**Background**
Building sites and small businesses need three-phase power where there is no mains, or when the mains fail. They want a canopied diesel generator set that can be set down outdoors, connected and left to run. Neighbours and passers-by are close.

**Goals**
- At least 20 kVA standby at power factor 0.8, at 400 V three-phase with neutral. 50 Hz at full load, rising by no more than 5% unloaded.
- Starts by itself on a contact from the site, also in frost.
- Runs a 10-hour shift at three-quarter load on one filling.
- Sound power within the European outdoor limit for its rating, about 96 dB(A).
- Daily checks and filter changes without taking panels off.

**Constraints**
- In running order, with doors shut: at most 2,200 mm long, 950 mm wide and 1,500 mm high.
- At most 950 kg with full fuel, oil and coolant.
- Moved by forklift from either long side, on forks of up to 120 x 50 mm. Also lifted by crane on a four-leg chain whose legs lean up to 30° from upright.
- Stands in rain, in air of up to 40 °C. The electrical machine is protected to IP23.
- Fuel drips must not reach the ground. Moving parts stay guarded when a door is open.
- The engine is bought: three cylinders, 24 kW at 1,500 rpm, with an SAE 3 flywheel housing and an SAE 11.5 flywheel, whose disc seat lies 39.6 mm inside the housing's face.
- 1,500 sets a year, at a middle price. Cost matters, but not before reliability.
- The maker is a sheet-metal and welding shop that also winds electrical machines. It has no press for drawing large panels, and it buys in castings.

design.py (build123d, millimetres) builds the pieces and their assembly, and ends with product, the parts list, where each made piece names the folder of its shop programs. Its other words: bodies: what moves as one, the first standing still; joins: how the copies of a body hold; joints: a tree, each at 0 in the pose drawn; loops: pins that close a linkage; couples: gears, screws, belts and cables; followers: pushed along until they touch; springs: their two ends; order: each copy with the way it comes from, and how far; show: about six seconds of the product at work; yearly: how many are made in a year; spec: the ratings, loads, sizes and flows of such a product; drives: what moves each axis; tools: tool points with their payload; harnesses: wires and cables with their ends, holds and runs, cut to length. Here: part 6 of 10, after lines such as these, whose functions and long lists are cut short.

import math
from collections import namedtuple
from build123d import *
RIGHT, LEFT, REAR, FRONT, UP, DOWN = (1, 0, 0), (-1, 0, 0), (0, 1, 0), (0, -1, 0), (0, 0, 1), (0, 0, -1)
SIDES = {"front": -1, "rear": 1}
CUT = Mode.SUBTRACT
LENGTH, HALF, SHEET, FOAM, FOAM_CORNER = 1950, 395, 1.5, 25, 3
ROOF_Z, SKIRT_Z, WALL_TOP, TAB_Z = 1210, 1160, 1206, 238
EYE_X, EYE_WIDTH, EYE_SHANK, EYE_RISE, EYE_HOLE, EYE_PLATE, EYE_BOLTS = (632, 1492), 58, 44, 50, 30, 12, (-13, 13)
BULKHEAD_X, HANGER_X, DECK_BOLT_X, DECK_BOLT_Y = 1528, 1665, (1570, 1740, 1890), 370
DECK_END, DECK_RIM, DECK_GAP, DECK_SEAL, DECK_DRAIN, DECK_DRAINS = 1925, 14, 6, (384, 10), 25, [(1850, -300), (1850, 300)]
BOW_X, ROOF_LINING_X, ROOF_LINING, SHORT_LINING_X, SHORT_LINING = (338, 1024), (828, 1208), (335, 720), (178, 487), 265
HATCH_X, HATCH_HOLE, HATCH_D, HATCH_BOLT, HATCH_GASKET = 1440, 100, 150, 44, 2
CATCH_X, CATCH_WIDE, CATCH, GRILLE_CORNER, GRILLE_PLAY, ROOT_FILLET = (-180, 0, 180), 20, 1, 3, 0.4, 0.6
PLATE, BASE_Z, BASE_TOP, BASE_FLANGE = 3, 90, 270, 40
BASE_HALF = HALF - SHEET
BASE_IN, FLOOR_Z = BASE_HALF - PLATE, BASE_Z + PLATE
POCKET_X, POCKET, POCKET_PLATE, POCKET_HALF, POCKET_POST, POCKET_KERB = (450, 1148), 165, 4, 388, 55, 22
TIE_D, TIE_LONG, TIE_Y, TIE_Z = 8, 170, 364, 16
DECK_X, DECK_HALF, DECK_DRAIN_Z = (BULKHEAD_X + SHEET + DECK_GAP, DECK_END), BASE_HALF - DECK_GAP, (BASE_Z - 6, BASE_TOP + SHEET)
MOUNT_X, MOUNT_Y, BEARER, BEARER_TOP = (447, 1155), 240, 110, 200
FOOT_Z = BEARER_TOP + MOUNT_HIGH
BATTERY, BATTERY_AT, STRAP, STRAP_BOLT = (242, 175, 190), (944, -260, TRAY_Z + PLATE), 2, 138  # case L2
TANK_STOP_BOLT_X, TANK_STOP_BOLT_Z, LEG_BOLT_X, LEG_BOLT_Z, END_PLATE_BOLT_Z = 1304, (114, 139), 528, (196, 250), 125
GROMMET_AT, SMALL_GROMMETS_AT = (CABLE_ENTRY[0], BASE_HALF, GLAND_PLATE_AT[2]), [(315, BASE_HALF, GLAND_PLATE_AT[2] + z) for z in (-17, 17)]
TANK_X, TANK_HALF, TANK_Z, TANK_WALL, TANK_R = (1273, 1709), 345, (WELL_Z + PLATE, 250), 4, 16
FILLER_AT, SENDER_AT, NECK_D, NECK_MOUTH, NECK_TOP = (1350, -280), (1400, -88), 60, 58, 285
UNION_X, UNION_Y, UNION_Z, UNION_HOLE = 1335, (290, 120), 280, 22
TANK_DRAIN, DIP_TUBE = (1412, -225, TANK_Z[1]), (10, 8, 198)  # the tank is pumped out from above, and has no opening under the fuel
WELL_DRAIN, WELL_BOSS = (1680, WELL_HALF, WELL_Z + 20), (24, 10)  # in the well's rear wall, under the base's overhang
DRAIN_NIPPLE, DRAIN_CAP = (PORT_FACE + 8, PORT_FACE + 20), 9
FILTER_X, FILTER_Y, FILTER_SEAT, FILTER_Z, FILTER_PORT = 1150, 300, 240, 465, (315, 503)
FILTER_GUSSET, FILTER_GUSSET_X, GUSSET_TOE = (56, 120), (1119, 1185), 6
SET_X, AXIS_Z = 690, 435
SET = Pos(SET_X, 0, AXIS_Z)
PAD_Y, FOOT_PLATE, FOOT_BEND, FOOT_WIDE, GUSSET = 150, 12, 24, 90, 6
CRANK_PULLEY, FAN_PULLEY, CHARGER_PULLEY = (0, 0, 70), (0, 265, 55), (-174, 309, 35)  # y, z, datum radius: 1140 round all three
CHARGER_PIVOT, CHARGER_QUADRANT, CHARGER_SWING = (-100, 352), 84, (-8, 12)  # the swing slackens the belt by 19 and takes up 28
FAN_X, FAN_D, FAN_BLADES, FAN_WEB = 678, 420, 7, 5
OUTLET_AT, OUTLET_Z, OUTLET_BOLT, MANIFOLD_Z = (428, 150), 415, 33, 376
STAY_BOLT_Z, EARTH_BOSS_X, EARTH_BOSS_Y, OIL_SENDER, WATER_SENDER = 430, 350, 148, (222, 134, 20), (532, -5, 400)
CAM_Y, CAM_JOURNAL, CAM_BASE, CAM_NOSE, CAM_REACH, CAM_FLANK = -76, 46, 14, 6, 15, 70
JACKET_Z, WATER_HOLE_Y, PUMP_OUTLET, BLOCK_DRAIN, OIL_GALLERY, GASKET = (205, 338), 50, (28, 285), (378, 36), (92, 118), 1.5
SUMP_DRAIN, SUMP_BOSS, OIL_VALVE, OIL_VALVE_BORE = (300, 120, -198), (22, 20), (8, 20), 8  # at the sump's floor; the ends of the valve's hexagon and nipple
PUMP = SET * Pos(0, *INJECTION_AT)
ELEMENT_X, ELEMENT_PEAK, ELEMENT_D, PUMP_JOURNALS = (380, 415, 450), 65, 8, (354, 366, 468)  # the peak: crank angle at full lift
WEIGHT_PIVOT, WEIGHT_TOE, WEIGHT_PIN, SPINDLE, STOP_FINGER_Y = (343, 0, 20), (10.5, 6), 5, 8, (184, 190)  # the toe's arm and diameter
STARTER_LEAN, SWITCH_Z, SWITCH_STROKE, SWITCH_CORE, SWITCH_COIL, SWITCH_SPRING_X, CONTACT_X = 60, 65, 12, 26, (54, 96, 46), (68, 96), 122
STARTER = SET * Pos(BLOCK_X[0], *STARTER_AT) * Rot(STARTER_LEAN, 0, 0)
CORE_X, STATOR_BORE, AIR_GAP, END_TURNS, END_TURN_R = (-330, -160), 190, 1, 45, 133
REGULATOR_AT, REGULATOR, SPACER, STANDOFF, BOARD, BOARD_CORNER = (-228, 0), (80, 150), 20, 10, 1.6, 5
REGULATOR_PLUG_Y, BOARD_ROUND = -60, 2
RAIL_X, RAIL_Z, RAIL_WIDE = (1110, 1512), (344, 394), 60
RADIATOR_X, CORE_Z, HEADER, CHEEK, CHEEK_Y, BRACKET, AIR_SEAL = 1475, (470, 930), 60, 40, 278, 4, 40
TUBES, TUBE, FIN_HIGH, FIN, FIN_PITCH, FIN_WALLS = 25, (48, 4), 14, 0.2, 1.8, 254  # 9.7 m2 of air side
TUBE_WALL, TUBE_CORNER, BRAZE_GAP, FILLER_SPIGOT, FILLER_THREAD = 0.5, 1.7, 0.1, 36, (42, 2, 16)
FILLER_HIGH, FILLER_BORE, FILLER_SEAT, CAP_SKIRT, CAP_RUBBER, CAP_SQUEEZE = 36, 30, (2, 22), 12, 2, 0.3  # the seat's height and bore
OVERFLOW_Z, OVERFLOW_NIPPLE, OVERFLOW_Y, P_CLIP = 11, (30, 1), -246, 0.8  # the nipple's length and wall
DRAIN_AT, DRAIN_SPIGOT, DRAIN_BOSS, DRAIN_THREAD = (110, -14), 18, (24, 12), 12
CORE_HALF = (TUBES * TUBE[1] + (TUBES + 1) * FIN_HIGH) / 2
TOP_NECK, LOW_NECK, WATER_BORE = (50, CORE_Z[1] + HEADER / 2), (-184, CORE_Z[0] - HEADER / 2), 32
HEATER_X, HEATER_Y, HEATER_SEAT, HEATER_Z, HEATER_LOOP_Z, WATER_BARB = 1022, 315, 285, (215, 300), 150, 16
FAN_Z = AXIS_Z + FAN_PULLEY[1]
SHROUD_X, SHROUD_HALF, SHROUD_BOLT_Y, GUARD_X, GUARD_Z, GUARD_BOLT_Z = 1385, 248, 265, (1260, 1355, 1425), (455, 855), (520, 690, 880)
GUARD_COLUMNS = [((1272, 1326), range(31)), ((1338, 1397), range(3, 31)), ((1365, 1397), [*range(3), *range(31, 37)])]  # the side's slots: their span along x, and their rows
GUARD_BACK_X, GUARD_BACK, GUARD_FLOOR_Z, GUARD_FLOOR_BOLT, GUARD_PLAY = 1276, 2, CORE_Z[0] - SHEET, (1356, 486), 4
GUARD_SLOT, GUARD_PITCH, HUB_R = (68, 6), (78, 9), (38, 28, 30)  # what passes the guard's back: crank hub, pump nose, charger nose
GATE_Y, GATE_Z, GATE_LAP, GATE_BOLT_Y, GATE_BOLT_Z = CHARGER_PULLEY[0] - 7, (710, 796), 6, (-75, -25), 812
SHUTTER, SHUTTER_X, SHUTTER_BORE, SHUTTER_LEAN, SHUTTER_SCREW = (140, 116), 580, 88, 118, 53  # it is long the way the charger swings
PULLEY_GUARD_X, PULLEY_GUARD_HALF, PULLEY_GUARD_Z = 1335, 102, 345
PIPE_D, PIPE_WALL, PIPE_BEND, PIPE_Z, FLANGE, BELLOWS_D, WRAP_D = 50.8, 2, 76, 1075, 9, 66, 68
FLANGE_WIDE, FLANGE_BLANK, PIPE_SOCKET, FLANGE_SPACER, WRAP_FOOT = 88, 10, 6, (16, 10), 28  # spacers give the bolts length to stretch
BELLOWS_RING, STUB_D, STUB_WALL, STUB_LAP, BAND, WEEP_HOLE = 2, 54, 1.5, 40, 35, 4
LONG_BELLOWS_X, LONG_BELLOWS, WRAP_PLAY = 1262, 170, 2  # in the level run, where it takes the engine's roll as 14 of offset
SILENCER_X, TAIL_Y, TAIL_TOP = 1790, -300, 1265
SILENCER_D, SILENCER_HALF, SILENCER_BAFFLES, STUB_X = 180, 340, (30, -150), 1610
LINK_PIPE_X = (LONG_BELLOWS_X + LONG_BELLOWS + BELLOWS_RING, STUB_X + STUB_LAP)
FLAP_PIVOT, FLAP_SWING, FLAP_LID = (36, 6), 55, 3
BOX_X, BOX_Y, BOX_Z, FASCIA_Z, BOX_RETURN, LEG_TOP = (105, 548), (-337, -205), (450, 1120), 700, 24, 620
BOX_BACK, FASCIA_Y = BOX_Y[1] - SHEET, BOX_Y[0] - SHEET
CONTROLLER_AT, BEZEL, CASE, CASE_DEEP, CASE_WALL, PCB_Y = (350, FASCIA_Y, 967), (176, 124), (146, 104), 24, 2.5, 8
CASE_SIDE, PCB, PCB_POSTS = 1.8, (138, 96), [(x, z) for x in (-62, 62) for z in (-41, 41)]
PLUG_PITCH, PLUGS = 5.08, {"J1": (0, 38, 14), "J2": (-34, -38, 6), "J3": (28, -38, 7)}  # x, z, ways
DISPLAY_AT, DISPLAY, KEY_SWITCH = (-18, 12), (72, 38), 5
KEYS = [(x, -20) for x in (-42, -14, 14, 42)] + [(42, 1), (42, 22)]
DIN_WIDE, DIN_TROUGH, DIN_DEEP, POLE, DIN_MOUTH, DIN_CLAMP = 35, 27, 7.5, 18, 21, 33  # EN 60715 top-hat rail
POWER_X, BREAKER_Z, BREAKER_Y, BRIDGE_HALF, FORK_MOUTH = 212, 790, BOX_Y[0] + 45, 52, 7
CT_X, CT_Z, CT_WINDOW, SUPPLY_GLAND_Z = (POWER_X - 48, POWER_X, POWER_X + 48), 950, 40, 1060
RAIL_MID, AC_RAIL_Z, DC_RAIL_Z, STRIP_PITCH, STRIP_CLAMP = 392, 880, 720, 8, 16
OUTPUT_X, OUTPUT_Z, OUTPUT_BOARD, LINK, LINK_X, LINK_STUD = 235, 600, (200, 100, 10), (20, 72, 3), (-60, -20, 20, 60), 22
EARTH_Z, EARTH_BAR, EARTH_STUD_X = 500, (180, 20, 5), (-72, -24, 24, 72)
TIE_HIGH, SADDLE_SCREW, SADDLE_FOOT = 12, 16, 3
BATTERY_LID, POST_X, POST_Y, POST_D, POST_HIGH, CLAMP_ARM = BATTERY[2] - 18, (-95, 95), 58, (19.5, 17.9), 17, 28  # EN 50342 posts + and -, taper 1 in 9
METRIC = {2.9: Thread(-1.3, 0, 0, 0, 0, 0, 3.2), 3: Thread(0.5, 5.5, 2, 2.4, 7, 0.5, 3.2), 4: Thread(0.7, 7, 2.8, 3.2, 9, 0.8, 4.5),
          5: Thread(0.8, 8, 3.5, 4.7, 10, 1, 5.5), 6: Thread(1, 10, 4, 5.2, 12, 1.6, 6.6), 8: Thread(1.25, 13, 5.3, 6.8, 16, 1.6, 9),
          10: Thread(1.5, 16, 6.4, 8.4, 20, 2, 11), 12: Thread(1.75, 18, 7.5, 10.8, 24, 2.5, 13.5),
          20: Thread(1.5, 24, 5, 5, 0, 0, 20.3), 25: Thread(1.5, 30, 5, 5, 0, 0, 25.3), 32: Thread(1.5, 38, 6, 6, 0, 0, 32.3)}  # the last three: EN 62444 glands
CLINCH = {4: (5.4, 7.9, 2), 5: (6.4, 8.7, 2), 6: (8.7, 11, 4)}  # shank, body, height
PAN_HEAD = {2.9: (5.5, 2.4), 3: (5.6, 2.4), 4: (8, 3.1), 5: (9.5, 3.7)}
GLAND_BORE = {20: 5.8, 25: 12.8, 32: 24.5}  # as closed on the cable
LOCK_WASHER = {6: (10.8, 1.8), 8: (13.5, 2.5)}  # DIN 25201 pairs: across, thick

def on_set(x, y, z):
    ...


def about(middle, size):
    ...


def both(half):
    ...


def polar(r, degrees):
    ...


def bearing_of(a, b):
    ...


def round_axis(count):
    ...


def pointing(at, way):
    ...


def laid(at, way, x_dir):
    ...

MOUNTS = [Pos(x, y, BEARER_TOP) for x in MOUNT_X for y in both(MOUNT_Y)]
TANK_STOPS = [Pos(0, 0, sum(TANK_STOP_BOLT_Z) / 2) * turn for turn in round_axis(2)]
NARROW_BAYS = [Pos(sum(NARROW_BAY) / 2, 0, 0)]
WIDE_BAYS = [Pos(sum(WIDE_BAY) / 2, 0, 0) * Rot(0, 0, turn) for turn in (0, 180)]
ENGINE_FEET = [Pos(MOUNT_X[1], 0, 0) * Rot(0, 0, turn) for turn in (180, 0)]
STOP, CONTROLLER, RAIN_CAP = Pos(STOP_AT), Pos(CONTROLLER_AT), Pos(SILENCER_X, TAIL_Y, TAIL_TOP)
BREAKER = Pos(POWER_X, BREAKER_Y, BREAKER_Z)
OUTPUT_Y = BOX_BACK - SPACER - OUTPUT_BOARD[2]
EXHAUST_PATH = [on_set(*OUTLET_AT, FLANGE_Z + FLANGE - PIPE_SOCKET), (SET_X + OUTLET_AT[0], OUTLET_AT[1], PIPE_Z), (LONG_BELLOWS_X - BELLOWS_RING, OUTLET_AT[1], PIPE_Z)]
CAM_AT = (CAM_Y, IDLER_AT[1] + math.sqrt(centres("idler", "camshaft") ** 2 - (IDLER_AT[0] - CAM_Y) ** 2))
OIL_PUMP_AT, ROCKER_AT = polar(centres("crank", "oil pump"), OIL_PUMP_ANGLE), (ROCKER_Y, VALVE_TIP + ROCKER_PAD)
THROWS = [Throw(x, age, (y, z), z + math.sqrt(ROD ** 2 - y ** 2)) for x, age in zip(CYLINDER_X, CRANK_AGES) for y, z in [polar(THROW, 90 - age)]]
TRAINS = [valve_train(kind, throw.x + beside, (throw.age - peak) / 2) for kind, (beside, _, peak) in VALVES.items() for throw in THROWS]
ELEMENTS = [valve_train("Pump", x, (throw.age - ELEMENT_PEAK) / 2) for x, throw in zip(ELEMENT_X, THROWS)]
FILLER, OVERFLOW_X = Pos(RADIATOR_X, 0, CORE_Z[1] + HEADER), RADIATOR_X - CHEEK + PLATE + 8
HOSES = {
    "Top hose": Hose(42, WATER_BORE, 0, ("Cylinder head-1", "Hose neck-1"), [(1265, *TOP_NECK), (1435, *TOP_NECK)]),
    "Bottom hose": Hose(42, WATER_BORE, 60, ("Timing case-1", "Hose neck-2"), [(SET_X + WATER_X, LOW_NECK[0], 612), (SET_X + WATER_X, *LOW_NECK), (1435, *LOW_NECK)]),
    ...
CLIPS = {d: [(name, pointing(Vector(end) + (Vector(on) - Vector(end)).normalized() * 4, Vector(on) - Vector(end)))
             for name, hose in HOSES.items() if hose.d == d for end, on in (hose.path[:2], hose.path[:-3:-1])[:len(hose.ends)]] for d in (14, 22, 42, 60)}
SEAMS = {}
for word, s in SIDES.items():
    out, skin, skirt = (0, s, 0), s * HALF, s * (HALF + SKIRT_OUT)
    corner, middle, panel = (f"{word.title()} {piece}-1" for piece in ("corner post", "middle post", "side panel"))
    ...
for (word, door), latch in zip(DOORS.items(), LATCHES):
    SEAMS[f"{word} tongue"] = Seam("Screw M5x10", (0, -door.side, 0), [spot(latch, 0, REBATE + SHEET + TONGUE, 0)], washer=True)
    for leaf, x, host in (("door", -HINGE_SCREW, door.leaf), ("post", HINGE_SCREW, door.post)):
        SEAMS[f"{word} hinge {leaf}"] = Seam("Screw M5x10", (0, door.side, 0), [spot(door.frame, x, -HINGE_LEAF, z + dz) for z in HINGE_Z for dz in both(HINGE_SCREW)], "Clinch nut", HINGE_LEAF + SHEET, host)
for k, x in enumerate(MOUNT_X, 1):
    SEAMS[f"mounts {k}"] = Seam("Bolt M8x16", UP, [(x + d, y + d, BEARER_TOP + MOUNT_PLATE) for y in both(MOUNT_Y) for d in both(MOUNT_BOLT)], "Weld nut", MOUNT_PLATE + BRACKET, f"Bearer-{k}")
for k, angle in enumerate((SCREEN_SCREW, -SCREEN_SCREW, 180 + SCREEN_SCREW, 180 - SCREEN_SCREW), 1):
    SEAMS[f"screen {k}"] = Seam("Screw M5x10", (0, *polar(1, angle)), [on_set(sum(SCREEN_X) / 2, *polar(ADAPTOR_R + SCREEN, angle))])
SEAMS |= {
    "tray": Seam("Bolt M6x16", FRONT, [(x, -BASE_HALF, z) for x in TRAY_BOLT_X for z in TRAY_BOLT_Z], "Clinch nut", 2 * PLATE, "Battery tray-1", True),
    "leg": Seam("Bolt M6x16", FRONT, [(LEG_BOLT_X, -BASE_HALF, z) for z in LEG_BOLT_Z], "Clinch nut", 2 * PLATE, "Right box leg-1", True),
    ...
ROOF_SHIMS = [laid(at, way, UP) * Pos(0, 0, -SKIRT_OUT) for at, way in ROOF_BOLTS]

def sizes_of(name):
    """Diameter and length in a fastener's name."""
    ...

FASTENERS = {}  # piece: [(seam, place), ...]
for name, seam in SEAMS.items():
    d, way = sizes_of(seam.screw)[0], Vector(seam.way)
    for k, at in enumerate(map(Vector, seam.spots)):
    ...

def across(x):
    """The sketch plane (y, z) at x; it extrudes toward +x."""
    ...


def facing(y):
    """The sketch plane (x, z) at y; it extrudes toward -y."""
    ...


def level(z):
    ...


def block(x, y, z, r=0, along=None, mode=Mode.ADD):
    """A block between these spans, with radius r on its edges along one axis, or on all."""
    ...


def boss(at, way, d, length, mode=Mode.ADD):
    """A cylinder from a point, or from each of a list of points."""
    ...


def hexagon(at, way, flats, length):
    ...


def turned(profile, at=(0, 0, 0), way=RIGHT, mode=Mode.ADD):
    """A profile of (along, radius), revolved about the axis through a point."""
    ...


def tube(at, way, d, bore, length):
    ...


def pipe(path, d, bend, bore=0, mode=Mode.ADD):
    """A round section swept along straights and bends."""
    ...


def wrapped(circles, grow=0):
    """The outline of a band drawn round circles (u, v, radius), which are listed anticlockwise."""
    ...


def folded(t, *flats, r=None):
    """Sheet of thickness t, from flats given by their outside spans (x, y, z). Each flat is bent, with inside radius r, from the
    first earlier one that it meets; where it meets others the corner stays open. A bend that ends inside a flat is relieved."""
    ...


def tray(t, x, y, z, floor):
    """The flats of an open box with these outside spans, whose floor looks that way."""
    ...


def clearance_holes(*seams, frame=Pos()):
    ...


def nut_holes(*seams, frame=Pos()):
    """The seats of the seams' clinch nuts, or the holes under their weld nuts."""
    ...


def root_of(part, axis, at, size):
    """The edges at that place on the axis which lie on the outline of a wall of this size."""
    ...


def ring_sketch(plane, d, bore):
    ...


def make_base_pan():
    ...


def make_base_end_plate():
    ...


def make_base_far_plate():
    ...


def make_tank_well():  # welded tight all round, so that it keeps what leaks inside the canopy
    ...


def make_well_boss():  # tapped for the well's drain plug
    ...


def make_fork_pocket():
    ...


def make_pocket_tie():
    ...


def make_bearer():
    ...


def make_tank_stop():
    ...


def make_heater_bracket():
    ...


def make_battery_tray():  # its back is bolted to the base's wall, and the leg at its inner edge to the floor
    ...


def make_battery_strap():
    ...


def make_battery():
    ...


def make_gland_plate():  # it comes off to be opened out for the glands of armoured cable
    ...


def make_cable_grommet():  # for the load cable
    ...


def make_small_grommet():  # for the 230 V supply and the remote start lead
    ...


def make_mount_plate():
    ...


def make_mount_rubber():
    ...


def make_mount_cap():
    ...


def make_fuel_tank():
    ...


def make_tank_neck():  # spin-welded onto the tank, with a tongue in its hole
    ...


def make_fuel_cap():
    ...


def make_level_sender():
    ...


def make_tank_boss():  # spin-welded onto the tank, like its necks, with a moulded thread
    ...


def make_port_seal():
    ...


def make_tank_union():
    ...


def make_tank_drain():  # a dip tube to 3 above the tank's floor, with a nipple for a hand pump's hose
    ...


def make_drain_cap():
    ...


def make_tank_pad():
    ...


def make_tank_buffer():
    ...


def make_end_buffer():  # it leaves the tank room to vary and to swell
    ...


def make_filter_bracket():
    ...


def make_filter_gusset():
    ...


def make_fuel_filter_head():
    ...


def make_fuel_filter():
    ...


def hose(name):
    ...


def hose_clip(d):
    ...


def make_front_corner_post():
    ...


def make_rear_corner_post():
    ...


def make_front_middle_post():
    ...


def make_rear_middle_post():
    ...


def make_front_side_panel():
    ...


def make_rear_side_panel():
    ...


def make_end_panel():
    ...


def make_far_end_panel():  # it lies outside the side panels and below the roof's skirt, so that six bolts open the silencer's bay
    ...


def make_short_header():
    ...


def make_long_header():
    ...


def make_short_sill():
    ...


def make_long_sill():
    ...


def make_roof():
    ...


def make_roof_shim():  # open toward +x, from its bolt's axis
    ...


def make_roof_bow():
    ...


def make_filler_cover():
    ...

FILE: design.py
def make_cap_gasket():
    with BuildPart() as gasket:
        tube((0, 0, FILLER_HIGH - CAP_SQUEEZE), UP, FILLER_THREAD[0] - 3, FILLER_BORE, CAP_RUBBER)
    return gasket.part


def make_p_clip():  # from its bolt hole; it holds the overflow hose in the radiator's side
    d, loop = HOSES["Overflow hose"].d, (OVERFLOW_X - RADIATOR_X + CHEEK - PLATE, OVERFLOW_Y + SHROUD_BOLT_Y)
    with BuildPart() as clip:
        block((0, P_CLIP), (-7, loop[1]), both(7))
        tube((*loop, -7), UP, d + 2 * P_CLIP, d, 14)
        boss((0, 0, 0), RIGHT, METRIC[6].clear, P_CLIP, CUT)
    return clip.part


def make_coolant_heater():  # it keeps the standing engine warm by thermosiphon
    back, (low, top) = HEATER_SEAT - HEATER_Y, HEATER_Z
    with BuildPart() as heater:
        block(both(28), (back + 1, 28), HEATER_Z, 8, Axis.Z)
        block(both(55), (back, back + PLATE), (236, 264), 6, Axis.Y)
        boss((0, 0, low), DOWN, WATER_BARB, 22)
        boss((0, 0, top), DOWN, 42, top - low - 20, CUT)
        boss((0, 0, top), DOWN, WATER_BARB - 4, top, CUT)
        pipe([(-13, 0, low + 15), (-13, 0, top - 10), (13, 0, top - 10), (13, 0, low + 15)], 6.5, 12)  # the element
        clearance_holes("heater", frame=Pos(HEATER_X, HEATER_Y, 0))
    return heater.part


def make_heater_head():
    top = HEATER_Z[1] + 26
    with BuildPart() as head:
        block(both(31), both(28), (HEATER_Z[1], top), 6, Axis.Z)
        hexagon((0, 0, top), UP, 22, 14)
        boss([(x, y, top) for x in both(23) for y in both(20)], UP, 8, 3)
        boss((0, 0, top), UP, WATER_BARB, 36)
        boss((0, 0, HEATER_Z[1]), UP, WATER_BARB - 4, 70, CUT)
    return head.part


def make_fan_shroud():
    back = RADIATOR_X - CHEEK
    with BuildPart() as shroud:
        folded(SHEET, *tray(SHEET, (SHROUD_X, back), both(SHROUD_HALF), CORE_Z, LEFT),
               *[((back - SHEET, back), (s * (SHROUD_HALF - SHEET), s * CHEEK_Y), (CORE_Z[0] + 2 * SHEET, CORE_Z[1] - 2 * SHEET)) for s in both(1)])
        boss((SHROUD_X, 0, FAN_Z), RIGHT, FAN_D + 16, SHEET, CUT)
        clearance_holes("front shroud", "rear shroud")
        nut_holes("front guard", "rear guard")
    return shroud.part


def fan_guard(word):
    """Half of the cage. Every slot is 20 or more from blades and belt (ISO 13857); the apron, which is nearer, has none."""
    side, (near, step, far), (low, shoulder), top = SIDES[word], GUARD_X, GUARD_Z, CORE_Z[1] + 2 * SHEET
    skin, slot, pitch = side * (SHROUD_HALF + SHEET), 7, 12
    wall, inward, apron = (skin, side * SHROUD_HALF), (skin, side * 1), (skin - side * 6, side * 1)
    with BuildPart() as guard:
        folded(SHEET, ((near, step + 10), wall, (low, shoulder)), ((step + 5, far), wall, (low, top)),
               ((step, far), inward, (top - SHEET, top)), ((step, step + SHEET), apron, (shoulder - SHEET, top)),
               ((near, step + SHEET), apron, (shoulder - SHEET, shoulder)), *[((near, near + SHEET), (skin, skin - side * 13), (low, shoulder - 8))] * (side > 0))
        with BuildSketch(facing(max(wall))):
            for (start, end), rows in GUARD_COLUMNS:
                with Locations(*[((start + end) / 2, low + 18 + row * pitch) for row in rows]):
                    Rectangle(end - start, slot)
        extrude(amount=SHEET, mode=CUT)
        with BuildSketch(level(shoulder)):
            with Locations((near + 45, side * 122)), GridLocations(0, pitch, 1, 19):
                Rectangle(72, slot)
        extrude(amount=-SHEET, mode=CUT)
        clearance_holes(f"{word} guard", f"{word} guard floor")
    return guard.part


def make_front_fan_guard():
    return fan_guard("front")


def make_rear_fan_guard():
    return fan_guard("rear")


def hub_openings(cone=0):
    """Where crank hub, pump nose and, over its whole swing, the charger's nose pass the guard's back."""
    crank, pump, nose = (r + GUARD_PLAY for r in HUB_R)
    arm, lean = math.dist(CHARGER_PIVOT, CHARGER_PULLEY[:2]), bearing_of(CHARGER_PIVOT, CHARGER_PULLEY)
    ends = [Vector(CHARGER_PIVOT) + Vector(polar(arm, lean - swing)) for swing in CHARGER_SWING]
    with BuildSketch(mode=Mode.PRIVATE) as openings:
        for z, r in ((AXIS_Z, crank), (FAN_Z, pump)):
            with Locations((0, z)):
                Circle(r)
        add(wrapped([(end.X, AXIS_Z + end.Y, nose + cone) for end in ends]))
    return openings.sketch


def guard_back(side):
    """A guard's wall toward the engine, with no slot over a pulley. The front one slides past the charger's nose by a gate."""
    low, top = CORE_Z[0] + 1, GUARD_Z[1] - SHEET
    crank_top, pump_foot = AXIS_Z + CRANK_PULLEY[2] + 12, FAN_Z - FAN_PULLEY[2] - 12
    slots = [(side * (46 + column * GUARD_PITCH[0]), z) for column in range(3) for z in range(low + 17, GUARD_Z[1] - 10, GUARD_PITCH[1])
             if not (pump_foot < z < GATE_BOLT_Z + 16 and (side < 0 or column == 0)) and (column or z > crank_top)]
    with BuildPart() as back:
        with BuildSketch(across(GUARD_BACK_X)):
            with Locations((side * (SHROUD_HALF + 1) / 2, (low + top) / 2)):
                Rectangle(SHROUD_HALF - 1, top - low)
            with Locations((GATE_Y / 2, sum(GATE_Z) / 2)):
                Rectangle(-GATE_Y, GATE_Z[1] - GATE_Z[0], mode=CUT)
            add(hub_openings(), mode=CUT)
            with Locations(*slots):
                Rectangle(*GUARD_SLOT, mode=CUT)
        extrude(amount=GUARD_BACK)
        if side < 0:
            nut_holes("gate")
    return back.part


def make_front_guard_back():
    return guard_back(-1)


def make_rear_guard_back():
    return guard_back(1)


def make_gate_cover():  # bolted over the front guard's gate once the guard is on
    low, top = GATE_Z[0] - GATE_LAP, GATE_BOLT_Z + 10
    with BuildPart() as cover:
        with BuildSketch(across(GUARD_BACK_X - SHEET)):
            with Locations(((GATE_Y - 1) / 2, (low + top) / 2)):
                RectangleRounded(-GATE_Y - 1, top - low, 3)
            add(hub_openings(cone=3), mode=CUT)
        extrude(amount=SHEET)
        clearance_holes("gate")
    return cover.part


def make_guard_shutter():  # it swings with the charger, and covers the long hole round its nose at any belt tension
    with BuildPart() as shutter:
        with BuildSketch(across(SHUTTER_X)):
            with Locations(CHARGER_PULLEY[:2]):
                SlotOverall(*SHUTTER, rotation=SHUTTER_LEAN)
                Circle(SHUTTER_BORE / 2, mode=CUT)
        extrude(amount=SHEET)
        clearance_holes("shutter", frame=SET)
    return shutter.part


def make_guard_floor():
    thick = (GUARD_FLOOR_Z, CORE_Z[0])
    with BuildPart() as floor:
        folded(SHEET, ((GUARD_BACK_X, GUARD_X[2]), both(SHROUD_HALF), thick),
               *tray(SHEET, (GUARD_BACK_X + 14, SHROUD_X - 3), both(SHROUD_HALF), (GUARD_FLOOR_Z, GUARD_FLOOR_BOLT[1] + 13), DOWN)[3:])
        block((GUARD_X[0], PULLEY_GUARD_X - SHEET), both(PULLEY_GUARD_HALF - SHEET), thick, 3, Axis.Z, CUT)
        with BuildSketch(level(GUARD_FLOOR_Z)):
            with Locations(*[(PULLEY_GUARD_X, y) for y in both(176)]), GridLocations(*GUARD_PITCH, 1, 13):
                Rectangle(*GUARD_SLOT)
        extrude(amount=SHEET, mode=CUT)
        nut_holes("front guard floor", "rear guard floor", "pulley guard")
    return floor.part


def make_pulley_guard():  # it hangs under the guard's floor, round the crank pulley
    front = PULLEY_GUARD_X
    with BuildPart() as guard:
        folded(SHEET, *tray(SHEET, (GUARD_BACK_X + GUARD_BACK, front), both(PULLEY_GUARD_HALF), (PULLEY_GUARD_Z, GUARD_FLOOR_Z), RIGHT)[:4],
               ((front - SHEET, front + 28), both(PULLEY_GUARD_HALF - 14), (GUARD_FLOOR_Z - SHEET, GUARD_FLOOR_Z)))
        clearance_holes("pulley guard")
    return guard.part


def make_pulley_guard_back():
    with BuildPart() as back:
        with BuildSketch(across(GUARD_BACK_X)):
            with Locations((0, (PULLEY_GUARD_Z + GUARD_FLOOR_Z) / 2)):
                Rectangle(2 * PULLEY_GUARD_HALF, GUARD_FLOOR_Z - PULLEY_GUARD_Z)
            with Locations((0, GUARD_FLOOR_Z)):
                SlotCenterToCenter(2 * (GUARD_FLOOR_Z - AXIS_Z), 2 * (HUB_R[0] + GUARD_PLAY), rotation=90, mode=CUT)
        extrude(amount=GUARD_BACK)
    return back.part


# ================================================================ Exhaust

def outlet_plate(thick, bore):
    with BuildPart() as plate:
        with BuildSketch():
            RectangleRounded(FLANGE_WIDE, FLANGE_WIDE, 10)
            Circle(bore / 2, mode=CUT)
            with GridLocations(2 * OUTLET_BOLT, 2 * OUTLET_BOLT, 2, 2):
                Circle(METRIC[8].clear / 2, mode=CUT)
        extrude(amount=thick)
    return plate.part


def make_exhaust_flange(thick=FLANGE):  # the elbow is welded into it, and so is rigid with the engine; its underside is faced after welding
    return outlet_plate(thick, PIPE_D + 0.2)


def make_exhaust_gasket():
    return outlet_plate(GASKET, PIPE_D)


def make_flange_spacer():
    return plain_sleeve(FLANGE_SPACER[0], METRIC[8].clear, FLANGE_SPACER[1])


def make_long_bellows():  # the room that it fills: two plies of 0.2, in 32 folds
    return plain_sleeve(BELLOWS_D, PIPE_D - 2 * PIPE_WALL, LONG_BELLOWS)


def make_bellows_ring():  # a weld end for the bellows' thin rim
    with BuildPart() as ring:
        extrude(ring_sketch(Plane.XY, BELLOWS_D, PIPE_D - 2 * PIPE_WALL), BELLOWS_RING)
    return ring.part


def make_exhaust_pipe():
    with BuildPart() as run:
        pipe(EXHAUST_PATH, PIPE_D, PIPE_BEND, PIPE_D - 2 * PIPE_WALL)
    return run.part


def make_link_pipe():  # from the long bellows into the silencer
    with BuildPart() as link:
        extrude(ring_sketch(across(LINK_PIPE_X[0]), PIPE_D, PIPE_D - 2 * PIPE_WALL), LINK_PIPE_X[1] - LINK_PIPE_X[0])
    return link.part


def make_exhaust_wrap():  # tight on the pipes, thick at its foot, loose over the bellows
    start, bend, end = map(Vector, EXHAUST_PATH)
    loose, span = BELLOWS_D / 2 + WRAP_PLAY, LONG_BELLOWS + 2 * BELLOWS_RING
    with BuildPart() as wrap:
        pipe([start + Vector(0, 0, WRAP_FOOT + 60), bend, (BULKHEAD_X + 20, end.Y, end.Z)], WRAP_D, PIPE_BEND, PIPE_D)
        turned([(0, PIPE_D / 2), (60, PIPE_D / 2), (60, WRAP_D / 2), (44, loose + 6), (0, loose + 6)], start + Vector(0, 0, WRAP_FOOT), UP)
        turned([(-22, WRAP_D / 2 - 1), (-4, loose + 6), (span + 4, loose + 6), (span + 22, WRAP_D / 2 - 1)], end)
        turned([(-8, PIPE_D / 2 - 1), (0, loose), (span, loose), (span + 8, PIPE_D / 2 - 1)], end, mode=CUT)
    return wrap.part


def make_silencer_shell():  # in silicone paint for 600 C, like the pipes
    with BuildPart() as shell:
        extrude(ring_sketch(facing(SILENCER_HALF), SILENCER_D, SILENCER_D - 2 * SHEET), 2 * SILENCER_HALF)
        boss((0, OUTLET_AT[1], 0), LEFT, STUB_D, SILENCER_D, CUT)
        boss((0, TAIL_Y, 0), UP, PIPE_D, SILENCER_D, CUT)
        boss((0, TAIL_Y, 0), DOWN, WEEP_HOLE, SILENCER_D, CUT)  # for condensate
    return shell.part


def make_silencer_end():
    x, plate, high = HANGER_X - SILENCER_X, (SILENCER_HALF, SILENCER_HALF + PLATE), both(42)
    with BuildPart() as end:
        folded(PLATE, ((x, 0), plate, high), ((x, x + PLATE), (SILENCER_HALF - 34, plate[1]), high))
        boss((0, plate[0], 0), REAR, SILENCER_D + 8, PLATE)
        clearance_holes("rear silencer", frame=Pos(SILENCER_X, 0, PIPE_Z))
    return end.part


def silencer_baffle(circle, count, d):
    with BuildPart() as baffle:
        with BuildSketch(facing(0)):
            Circle(SILENCER_D / 2 - SHEET)
            with PolarLocations(circle / 2, count):
                Circle(d / 2, mode=CUT)
        extrude(amount=SHEET)
    return baffle.part


def make_first_baffle():
    return silencer_baffle(0, 1, 56)


def make_second_baffle():
    return silencer_baffle(110, 2, 42)


def make_silencer_inlet():
    with BuildPart() as stub:
        extrude(ring_sketch(across(0), STUB_D, STUB_D - 2 * STUB_WALL), SILENCER_X - STUB_X - 70)
    return stub.part


def make_exhaust_clamp():  # a stepped band over the stub's mouth; one bolt draws it onto the pipe, one onto the stub
    small, large = PIPE_D / 2, STUB_D / 2
    with BuildPart() as clamp:
        turned([(-BAND, small), (-4, small), (0, large), (BAND, large), (BAND, large + 0.8), (0, large + 0.8), (-4, small + 0.8), (-BAND, small + 0.8)])
        for x, r in ((-20, small), (20, large)):
            block(about(x, 24), both(16), (r + 0.3, 40), 4, Axis.Y)
            hexagon((x, 16, 34), REAR, 10, 5)
    return clamp.part


def make_tail_pipe():
    with BuildPart() as tail:
        extrude(ring_sketch(Plane.XY, PIPE_D, PIPE_D - 2 * PIPE_WALL), PIPE_Z + 50 - TAIL_TOP)
    return tail.part


def make_rain_cap_collar():
    y, z = FLAP_PIVOT
    with BuildPart() as collar:
        extrude(ring_sketch(level(-26), PIPE_D + 4, PIPE_D), 20)
        block(both(6), (PIPE_D / 2 + 0.5, y + 6), (-26, -16))
        for side in both(1):
            block((side * 2.1, side * 6), (y - 6, y + 6), (-20, z + 6), 3, Axis.X)
        boss((-8, y, z), RIGHT, 5, 16)
        hexagon((-10, y, -21), RIGHT, 8, 20)
    return collar.part


def make_rain_flap():  # its lid outweighs its tail at every angle, so it falls shut
    y, z = FLAP_PIVOT
    with BuildPart() as flap:
        boss((0, 0, 0), UP, PIPE_D + 7, FLAP_LID)
        with BuildSketch(across(-2)) as arm:
            Polygon((-20, 1), (y - 8, 1), (y - 6, -1), (y + 14, -1), (y + 26, -12), (y + 62, -12), (y + 62, 22), (y + 24, 22), (y + 8, 13), (y - 8, 13), (-20, 6), align=None)
            fillet(arm.vertices().group_by(Axis.X)[-1], 6)
            with Locations(FLAP_PIVOT):
                Circle(2.6, mode=CUT)
        extrude(amount=4)
    return flap.part


# ================================================================ Control box

def make_left_box_leg():
    x = BOX_X[0]
    with BuildPart() as leg:
        folded(PLATE, ((x - PLATE, x), BOX_Y, (FLOOR_Z, LEG_TOP)), ((x - 35, x), (BOX_Y[1] - PLATE, BOX_Y[1]), (FLOOR_Z, LEG_TOP)))
        clearance_holes("left box side", "base earth")
    return leg.part


def make_right_box_leg():
    web, arm = (BOX_X[1], BOX_X[1] + PLATE), (LEG_BOLT_Z[0] - 14, LEG_BOLT_Z[1] + 13)
    with BuildPart() as leg:
        folded(PLATE, (web, BOX_Y, (arm[0], LEG_TOP)), (web, (-BASE_IN, BOX_Y[1]), arm), ((LEG_BOLT_X - 14, web[1]), (-BASE_IN, PLATE - BASE_IN), arm))
        clearance_holes("right box side")
        nut_holes("leg")
    return leg.part


def make_control_box():
    with BuildPart() as box:
        folded(SHEET, *tray(SHEET, BOX_X, BOX_Y, BOX_Z, REAR),
               *[((x, x + way * BOX_RETURN), (BOX_Y[0], BOX_Y[0] + SHEET), (BOX_Z[0] + 2 * SHEET, BOX_Z[1] - 2 * SHEET)) for x, way in zip(BOX_X, (1, -1))])
        nut_holes(*[name for name, seam in SEAMS.items() if seam.host == "Control box-1"])
        clearance_holes("earth studs", "supply gland", "load gland", "loom gland", "heater gland", "stop gland", "floor glands")
    return box.part


def make_fascia():
    with BuildPart() as fascia:
        block(BOX_X, (FASCIA_Y, BOX_Y[0]), (FASCIA_Z + 0.5, BOX_Z[1]), 3, Axis.Y)
        with BuildSketch(facing(BOX_Y[0])):
            with Locations(CONTROLLER_AT[::2]):
                RectangleRounded(CASE[0] + 1, CASE[1] + 1, 4)
            with Locations((POWER_X, BREAKER_Z)):  # DIN 43880 window
                Rectangle(4 * POLE + 1, 46)
        extrude(amount=SHEET, mode=CUT)
        clearance_holes("fascia")
        nut_holes("controller")
    return fascia.part


def make_terminal_cover():
    with BuildPart() as cover:
        block(BOX_X, (FASCIA_Y, BOX_Y[0]), (BOX_Z[0], FASCIA_Z - 0.5), 3, Axis.Y)
        clearance_holes("terminal cover")
    return cover.part


def make_controller_case():
    room, post = [v - 2 * CASE_SIDE for v in CASE], 6.8
    with BuildPart() as case:
        with BuildSketch(facing(0)):
            RectangleRounded(*BEZEL, 6)
        extrude(amount=CASE_WALL)
        with BuildSketch(facing(0)):
            RectangleRounded(*CASE, 5)
        extrude(amount=-CASE_DEEP, taper=0.55)
        with BuildSketch(facing(0)):
            RectangleRounded(*room, 2.5)
        extrude(amount=-CASE_DEEP, taper=-0.55, mode=CUT)
        with BuildSketch(facing(0)):
            with Locations(*PCB_POSTS):
                Circle(post / 2)
        extrude(amount=-PCB_Y, taper=1)
        fillet([edge for wall in (CASE, room, [post]) for edge in root_of(case, Axis.Y, 0, wall)], ROOT_FILLET)
        boss([(x, 0, z) for x, z in PCB_POSTS], REAR, 2.3, PCB_Y, CUT)
        with BuildSketch(facing(0)):
            with Locations(DISPLAY_AT):
                RectangleRounded(DISPLAY[0] - 6, DISPLAY[1] - 6, 1.5)
            with Locations(*KEYS):
                RectangleRounded(20.6, 14.6, 3.3)
        extrude(amount=CASE_WALL, mode=CUT)
        clearance_holes("controller", frame=CONTROLLER)
    return case.part


def make_controller_cover():
    foot = PCB_Y + BOARD
    with BuildPart() as cover:
        with BuildSketch(facing(CASE_DEEP)):
            RectangleRounded(*CASE, 5)
            for x, z, ways in PLUGS.values():
                with Locations((x, z)):
                    RectangleRounded(ways * PLUG_PITCH + 6, 20, 2, mode=CUT)
        extrude(amount=-CASE_WALL)
        for x, z in PCB_POSTS:
            turned([(foot, 0), (foot, 5), (CASE_DEEP, 5.6), (CASE_DEEP, 0)], (x, 0, z), REAR)
            turned([(foot, 0), (foot, 1.6), (foot + 5, 1.6), (foot + 5, 3.3), (CASE_DEEP + CASE_WALL, 3.8), (CASE_DEEP + CASE_WALL, 0)], (x, 0, z), REAR, CUT)
    return cover.part


def make_controller_board():
    with BuildPart() as board:
        with BuildSketch():
            RectangleRounded(*PCB, BOARD_ROUND)
            with Locations(*PCB_POSTS):
                Circle(METRIC[3].clear / 2, mode=CUT)
        extrude(amount=BOARD)
    return board.part


def make_display():
    with BuildPart() as display:
        block(about(DISPLAY_AT[0], DISPLAY[0]), (0, PCB_Y), about(DISPLAY_AT[1], DISPLAY[1]))
    return display.part


def make_controller_key():
    with BuildPart() as key:
        block(both(12), (0, PCB_Y), both(9), 4, Axis.Y)
        block(both(10), (-CASE_WALL - 1.5, 0), both(7), 3, Axis.Y)
        block(both(10.5), (1.5, PCB_Y), both(7.5), 3, Axis.Y, CUT)
        boss((0, 0, 0), REAR, 5, PCB_Y - KEY_SWITCH - 0.25)
    return key.part


def make_breaker_bridge():
    high = about(BREAKER_Z, 44)
    with BuildPart() as bridge:
        folded(SHEET, *tray(SHEET, about(POWER_X, 2 * BRIDGE_HALF), (BREAKER_Y + DIN_DEEP, BOX_BACK), high, FRONT)[:3],
               *[((POWER_X + s * (BRIDGE_HALF - SHEET), POWER_X + s * (BRIDGE_HALF + 24)), (BOX_BACK - SHEET, BOX_BACK), high) for s in both(1)])
        clearance_holes("bridge")
        nut_holes("breaker rail")
    return bridge.part


def din_rail(slots):
    """EN 60715 rail 35 x 7.5; the lips' front face is y = 0."""
    run = about(0, 25 * slots)
    with BuildPart() as rail:
        folded(1, *[tray(1, run, (0, DIN_DEEP), about(0, DIN_TROUGH), REAR)[k] for k in (0, 3, 4)], *[(run, (0, 1), (s * (DIN_TROUGH / 2 - 1), s * DIN_WIDE / 2)) for s in both(1)], r=0.8)
        with BuildSketch(facing(DIN_DEEP)):
            with GridLocations(25, 0, slots, 1):
                SlotOverall(15, 5.3)
        extrude(amount=1, mode=CUT)
    return rail.part


def make_breaker_rail():
    return din_rail(4)


def make_relay_rail():
    return din_rail(9)


def din_body(wide, high, depth, nose=0):
    """A DIN 43880 housing whose foot hooks behind the rail's lips."""
    x = about(0, wide - 0.2)
    block(x, (-depth, 4), about(0, high), 2, Axis.X)
    if nose:
        block(x, (-nose, 0), about(0, 45), 2, Axis.X)
    block(x, (0, 1.15), about(0, DIN_WIDE + 0.2), mode=CUT)
    block(x, (0, 4), about(0, DIN_WIDE - 3), mode=CUT)


def din_terminals(poles):
    with GridLocations(POLE, 0, poles, 1):
        boss([(0, -44, z) for z in both(DIN_CLAMP)], REAR, 7, 6, CUT)
        for side in both(1):
            block(both(3.2), about(-DIN_MOUTH, 8), (side * DIN_CLAMP, side * 46), mode=CUT)


def make_breaker():
    with BuildPart() as breaker:
        din_body(4 * POLE, 90, 44, 60)
        din_terminals(4)
        with GridLocations(POLE, 0, 4, 1):  # a second clamp on each line terminal
            block(both(3.2), about(-FORK_MOUTH, 5), (DIN_CLAMP, 46), mode=CUT)
        block(both(32.1), (-61, -46), both(10), mode=CUT)
        boss((-35, -54, 0), RIGHT, 4.1, 70, CUT)
    return breaker.part


def make_breaker_toggle():
    with BuildPart() as toggle:
        boss((-34.9, 0, 0), RIGHT, 4, 69.8)
        with GridLocations(POLE, 0, 4, 1):
            boss((-5, 0, 0), RIGHT, 14, 10)
            block(both(4), (-15, 0), both(2.5))
        block(both(32), (-18, -13), both(3), 1.5, Axis.X)
    return toggle.part


def make_fuse_holder():
    with BuildPart() as holder:
        din_body(4 * POLE, 82, 44, 60)
        din_terminals(4)
        with GridLocations(POLE, 0, 4, 1):
            block(both(6), (-65, -59), (8, 18), 2, Axis.X)
    return holder.part


def make_relay():
    with BuildPart() as relay:
        din_body(2 * POLE, 84, 44, 62)
        din_terminals(2)
    return relay.part


def make_battery_charger():
    with BuildPart() as charger:
        din_body(4 * POLE, 90, 44, 58)
        din_terminals(4)
    return charger.part


def make_terminal_strip():
    with BuildPart() as strip:
        din_body(4 * STRIP_PITCH, 48, 40)
        with GridLocations(STRIP_PITCH, 0, 4, 1):
            boss([(0, -40, z) for z in both(11)], REAR, 5, 8, CUT)
            for side in both(1):
                block(both(3), about(-DIN_MOUTH, 7), (side * STRIP_CLAMP, side * 25), mode=CUT)
    return strip.part


def make_current_transformer():
    with BuildPart() as transformer:
        block(both(22), (-CT_WINDOW - 22, 0), both(14), 6, Axis.Z)
        block(both(10), (-3, 0), both(31), 3, Axis.Y)
        boss((0, -CT_WINDOW, -14), UP, 16, 28, CUT)
        clearance_holes("transformers", frame=Pos(CT_X[0], BOX_BACK, CT_Z))
    return transformer.part

def make_output_board():
    with BuildPart() as board:
        block(about(OUTPUT_X, OUTPUT_BOARD[0]), (OUTPUT_Y, OUTPUT_Y + OUTPUT_BOARD[2]), about(OUTPUT_Z, OUTPUT_BOARD[1]), BOARD_CORNER, Axis.Y)
        clearance_holes("output board", "output studs")
    return board.part


def make_output_link():
    with BuildPart() as link:
        with BuildSketch(facing(0)):
            RectangleRounded(*LINK[:2], 2)
            with GridLocations(0, 2 * LINK_STUD, 1, 2):
                Circle(METRIC[8].clear / 2, mode=CUT)
        extrude(amount=LINK[2])
    return link.part


def make_earth_bar():
    with BuildPart() as bar:
        block(about(OUTPUT_X, EARTH_BAR[0]), (BOX_BACK - EARTH_BAR[2], BOX_BACK), about(EARTH_Z, EARTH_BAR[1]))
        clearance_holes("earth studs")
    return bar.part


def tie_bridge():
    block(both(6), both(5), (0, TIE_HIGH), 1.5, Axis.Y)
    block(both(3), both(5), (TIE_HIGH - 6, TIE_HIGH - 2.5), mode=CUT)


def make_tie_mount():
    with BuildPart() as mount:
        block(both(12), both(12), (0, 2), 3, Axis.Z)
        tie_bridge()
    return mount.part


def make_tie_saddle():
    with BuildPart() as saddle:
        block((-7, SADDLE_SCREW + 7), both(8), (0, SADDLE_FOOT), 3, Axis.Z)
        tie_bridge()
        boss((SADDLE_SCREW, 0, 0), UP, METRIC[5].clear, SADDLE_FOOT, CUT)
    return saddle.part


# ================================================================ Standard parts

def hex_body(flats, high):
    with BuildSketch(mode=Mode.PRIVATE) as outline:
        RegularPolygon(flats / 2, 6, major_radius=False)
    extrude(outline.sketch, high)


def plain_sleeve(d, bore, length):
    with BuildPart() as sleeve:
        extrude(ring_sketch(Plane.XY, d, bore), length)
    return sleeve.part


def fastener(name):
    kind, (d, *length) = name.rpartition(" ")[0], sizes_of(name)
    size = METRIC[d]
    with BuildPart() as part:
        if kind in ("Bolt", "Stud", "Gland"):
            hex_body(size.flats, size.head)
        elif kind == "Screw":
            head, high = PAN_HEAD[d]
            turned([(0, 0), (0, head / 2), (0.45 * high, head / 2), (0.8 * high, 0.42 * head), (high, 0.3 * head), (high, 0)], way=UP)
            with PolarLocations(0, 2, angular_range=180):
                block(both(0.25 * head), both(0.06 * head), (high / 2, high), mode=CUT)
        elif kind == "Washer":
            extrude(ring_sketch(Plane.XY, size.washer, d + 0.4), size.washer_thick)
        elif kind == "Lock washer":
            extrude(ring_sketch(Plane.XY, LOCK_WASHER[d][0], d + 0.5), LOCK_WASHER[d][1])
        elif kind == "Terminal nut":
            hex_body(size.flats, size.nut + 1)
            turned([(0, 0), (0, size.washer / 2), (0.7, size.washer / 2), (1, size.flats / 2), (1, 0)], way=UP)
            boss((0, 0, 0), UP, d, size.nut + 1, CUT)
        elif kind == "Clinch nut":
            shank, body, high = CLINCH[d]
            turned([(-0.9, d / 2), (-0.9, shank / 2), (0, shank / 2), (0, body / 2), (high, body / 2), (high, d / 2)], way=UP)
        else:
            hex_body(size.flats + (kind == "Weld nut"), size.nut)
            boss((0, 0, 0), UP, d, size.nut, CUT)
        if length:
            boss((0, 0, 0), DOWN, d, length[0])
        if kind == "Gland":
            turned([(0, 0), (0, 0.56 * d), (0.8 * d, 0.56 * d), (d, 0.4 * d), (d, 0)], way=UP)
            boss((0, 0, d), DOWN, GLAND_BORE[d], 2 * d, CUT)
    return part.part


def each(piece, places):
    return [place * piece for place in places]


def fasteners(name):
    return each(fastener(name), [place for _, place in FASTENERS[name]])


def clips(d):
    return each(hose_clip(d), [place for _, place in CLIPS[d]])


# ================================================================ Assembly

EYES = [Pos(x, side * (BASE_HALF - EYE_PLATE / 2), ROOF_Z) for side in both(1) for x in EYE_X]
DECK_SEAL_Z = BASE_TOP + DECK_RIM - DECK_SEAL[1] / 2
DECK_SEALS = [seat for s in both(1) for seat in (laid((sum(DECK_X) / 2, s * DECK_HALF, DECK_SEAL_Z), (0, s, 0), RIGHT), laid((DECK_X[0], s * (DECK_SEAL[0] + 1) / 2, DECK_SEAL_Z), LEFT, REAR))]
TANK_PORTS = [*[Pos(UNION_X, y, TANK_Z[1]) for y in UNION_Y], Pos(TANK_DRAIN)]
END_BUFFERS = [laid((x, s * y, z), way, REAR) for x, y, z, way in ((TANK_X[0], TANK_HALF - 62, sum(TANK_STOP_BOLT_Z) / 2, LEFT), (TANK_X[1], TANK_HALF - 90, BASE_Z - 14, RIGHT)) for s in both(1)]
GUSSETS = [foot * Pos(x, PAD_Y + FOOT_PLATE, FOOT_Z + FOOT_PLATE) for foot in ENGINE_FEET for x in about(0, FOOT_WIDE - 20)]
FINS = [laid((RADIATOR_X - TUBE[0] / 2, k * (TUBE[1] + FIN_HIGH) - CORE_HALF, CORE_Z[0] + FIN_PITCH), REAR, UP) for k in range(TUBES + 1)]
NECKS = [pointing((RADIATOR_X - HEADER / 2 + PLATE + 1, *neck), LEFT) for neck in (TOP_NECK, LOW_NECK)]
SPACERS = [pointing(Vector(at) - Vector(seam.way) * (seam.grip - SHEET), seam.way) for seam in (SEAMS["stud board"], SEAMS["output board"]) for at in seam.spots]
SENDERS = [pointing(on_set(*OIL_SENDER), REAR), pointing(on_set(*WATER_SENDER), FRONT)]
DRAIN = pointing((RADIATOR_X - HEADER / 2, DRAIN_AT[0], LOW_NECK[1] + DRAIN_AT[1]), LEFT)
OIL_DRAIN = pointing(on_set(*SUMP_DRAIN), REAR)
POLES = [SET * Pos(sum(CORE_X) / 2, 0, 0) * turn for turn in round_axis(4)]
POLE_ENDS = [pole * Rot(0, 0, turn) * Pos((CORE_X[1] - CORE_X[0]) / 2, 0, 0) for turn in (0, 180) for pole in POLES]
POST_CLAMPS = [Pos(BATTERY_AT) * Pos(x, POST_Y, BATTERY_LID) * Rot(0, 0, turn) for x, turn in zip(POST_X, (0, 180))]
PISTONS = [SET * Pos(throw.x, 0, throw.piston_z) for throw in THROWS]
RODS = [SET * Pos(throw.x, *throw.pin) * Rot(bearing_of(throw.pin, (0, throw.piston_z)) - 90, 0, 0) for throw in THROWS]
TAPPETS = [SET * Pos(train.x, CAM_Y, CAM_AT[1] + CAM_BASE + train.rise) for train in TRAINS]
ROCKERS = [SET * Pos(train.x, *ROCKER_AT) * Rot(-train.rock, 0, 0) for train in TRAINS]
BARRELS = [PUMP * Pos(x, 0, 0) for x in ELEMENT_X]
PUMP_TAPPETS = [PUMP * Pos(element.x, 0, CAM_BASE + element.rise) for element in ELEMENTS]
FLYWEIGHTS = [PUMP * turn * Pos(WEIGHT_PIVOT) for turn in round_axis(2)]
STARTER_POLES, STARTER_SWITCH = [STARTER * turn for turn in round_axis(4)], STARTER * Pos(0, 0, SWITCH_Z)
WRAP_CLIPS = [Pos(EXHAUST_PATH[0]) * Pos(0, 0, WRAP_FOOT + 61), pointing((BULKHEAD_X - 40, OUTLET_AT[1], PIPE_Z), RIGHT)]
LEVEL_RUN = pointing(EXHAUST_PATH[-1], RIGHT)
BELLOWS_RINGS = [LEVEL_RUN * Pos(0, 0, z) for z in (0, BELLOWS_RING + LONG_BELLOWS)]
SILENCER = Pos(SILENCER_X, 0, PIPE_Z)
TOGGLE, TOGGLE_SWING = BREAKER * Pos(0, -54, 0), 60

if __name__ == "__main__":
    assembly = Compound(children=[
        Pos() * make_base_pan(),  # Base pan-1
        Pos() * make_base_end_plate(),  # Base end plate-1
        Pos() * make_base_far_plate(),  # Base far plate-1
        Pos() * make_tank_well(),  # Tank well-1
        pointing(WELL_DRAIN, REAR) * make_well_boss(),  # Well boss-1
        *each(make_fork_pocket(), [Pos(x, 0, 0) for x in POCKET_X]),  # Fork pocket
        *each(make_pocket_tie(), [Pos(x, y, TIE_Z) for x in POCKET_X for y in both(TIE_Y)]),  # Pocket tie
        *each(make_bearer(), [Pos(x, 0, 0) for x in MOUNT_X]),  # Bearer
        *each(make_tank_stop(), TANK_STOPS),  # Tank stop
        Pos() * make_heater_bracket(),  # Heater bracket-1
        Pos() * make_battery_tray(),  # Battery tray-1
        Pos(BATTERY_AT) * make_battery_strap(),  # Battery strap-1
        Pos(BATTERY_AT) * make_battery(),  # Battery-1
        Pos() * make_gland_plate(),  # Gland plate-1
        pointing(GROMMET_AT, FRONT) * Pos(0, 0, -PLATE) * make_cable_grommet(),  # Cable grommet-1
        *each(make_small_grommet(), [pointing(at, FRONT) * Pos(0, 0, -PLATE) for at in SMALL_GROMMETS_AT]),  # Small grommet
        *each(make_mount_plate(), MOUNTS),  # Mount plate
        *each(make_mount_rubber(), MOUNTS),  # Mount rubber
        *each(make_mount_cap(), MOUNTS),  # Mount cap

        Pos() * make_fuel_tank(),  # Fuel tank-1
        *each(make_tank_neck(), [Pos(*at, TANK_Z[1]) for at in (FILLER_AT, SENDER_AT)]),  # Tank neck
        Pos(*FILLER_AT, NECK_TOP) * make_fuel_cap(),  # Fuel cap-1
        Pos(*SENDER_AT, NECK_TOP) * make_level_sender(),  # Level sender-1
        *each(make_tank_boss(), TANK_PORTS),  # Tank boss
        *each(make_port_seal(), TANK_PORTS),  # Port seal
        *each(make_tank_union(), TANK_PORTS[:2]),  # Tank union
        TANK_PORTS[2] * make_tank_drain(),  # Tank drain-1
        TANK_PORTS[2] * Pos(0, 0, DRAIN_NIPPLE[1]) * make_drain_cap(),  # Drain cap-1
        *each(make_tank_pad(), [Pos(1620, y, TANK_Z[1]) for y in both(280)]),  # Tank pad
        *each(make_tank_buffer(), [laid((sum(TANK_X) / 2, s * TANK_HALF, BASE_Z - 14), (0, s, 0), RIGHT) for s in both(1)]),  # Tank buffer
        *each(make_end_buffer(), END_BUFFERS),  # End buffer
        Pos() * make_filter_bracket(),  # Filter bracket-1
        *each(make_filter_gusset(), [laid((x, FILTER_SEAT - BRACKET, RAIL_Z[1] + BRACKET), UP, FRONT) for x in FILTER_GUSSET_X]),  # Filter gusset
        Pos(FILTER_X, FILTER_Y, FILTER_Z) * make_fuel_filter_head(),  # Fuel filter head-1
        Pos(FILTER_X, FILTER_Y, FILTER_Z) * make_fuel_filter(),  # Fuel filter-1
        Pos() * hose("Suction hose"),  # Suction hose-1
        Pos() * hose("Bypass hose"),  # Bypass hose-1
        Pos() * hose("Heater hose"),  # Heater hose-1
        Pos() * hose("Riser hose"),  # Riser hose-1
        Pos() * hose("Filter inlet hose"),  # Filter inlet hose-1
        Pos() * hose("Filter outlet hose"),  # Filter outlet hose-1
        Pos() * hose("Return hose"),  # Return hose-1
        Pos() * hose("Breather hose"),  # Breather hose-1
        Pos() * hose("Top hose"),  # Top hose-1
        Pos() * hose("Bottom hose"),  # Bottom hose-1
        Pos() * hose("Intake hose"),  # Intake hose-1
        Pos() * hose("Overflow hose"),  # Overflow hose-1
        *each(make_p_clip(), [Pos(at) * Pos(SHEET + PLATE, 0, 0) for at in SEAMS["front shroud"].spots]),  # P-clip
        *clips(14),  # Hose clip 14
        *clips(22),  # Hose clip 22
        *clips(42),  # Hose clip 42
        *clips(60),  # Hose clip 60

        Pos() * make_front_corner_post(),  # Front corner post-1
        Pos() * make_rear_corner_post(),  # Rear corner post-1
        Pos() * make_front_middle_post(),  # Front middle post-1
        Pos() * make_rear_middle_post(),  # Rear middle post-1
        Pos() * make_front_side_panel(),  # Front side panel-1
        Pos() * make_rear_side_panel(),  # Rear side panel-1
        Pos() * make_end_panel(),  # End panel-1
        Pos() * make_far_end_panel(),  # Far end panel-1
        *each(make_short_header(), NARROW_BAYS),  # Short header
        *each(make_long_header(), WIDE_BAYS),  # Long header
        *each(make_short_sill(), NARROW_BAYS),  # Short sill
        *each(make_long_sill(), WIDE_BAYS),  # Long sill
        Pos() * make_roof(),  # Roof-1
        *each(make_roof_bow(), [Pos(x, 0, ROOF_Z - SHEET) for x in BOW_X]),  # Roof bow
        *each(make_roof_shim(), ROOF_SHIMS),  # Roof shim
        Pos(HATCH_X, 0, ROOF_Z + HATCH_GASKET) * make_filler_cover(),  # Filler cover-1
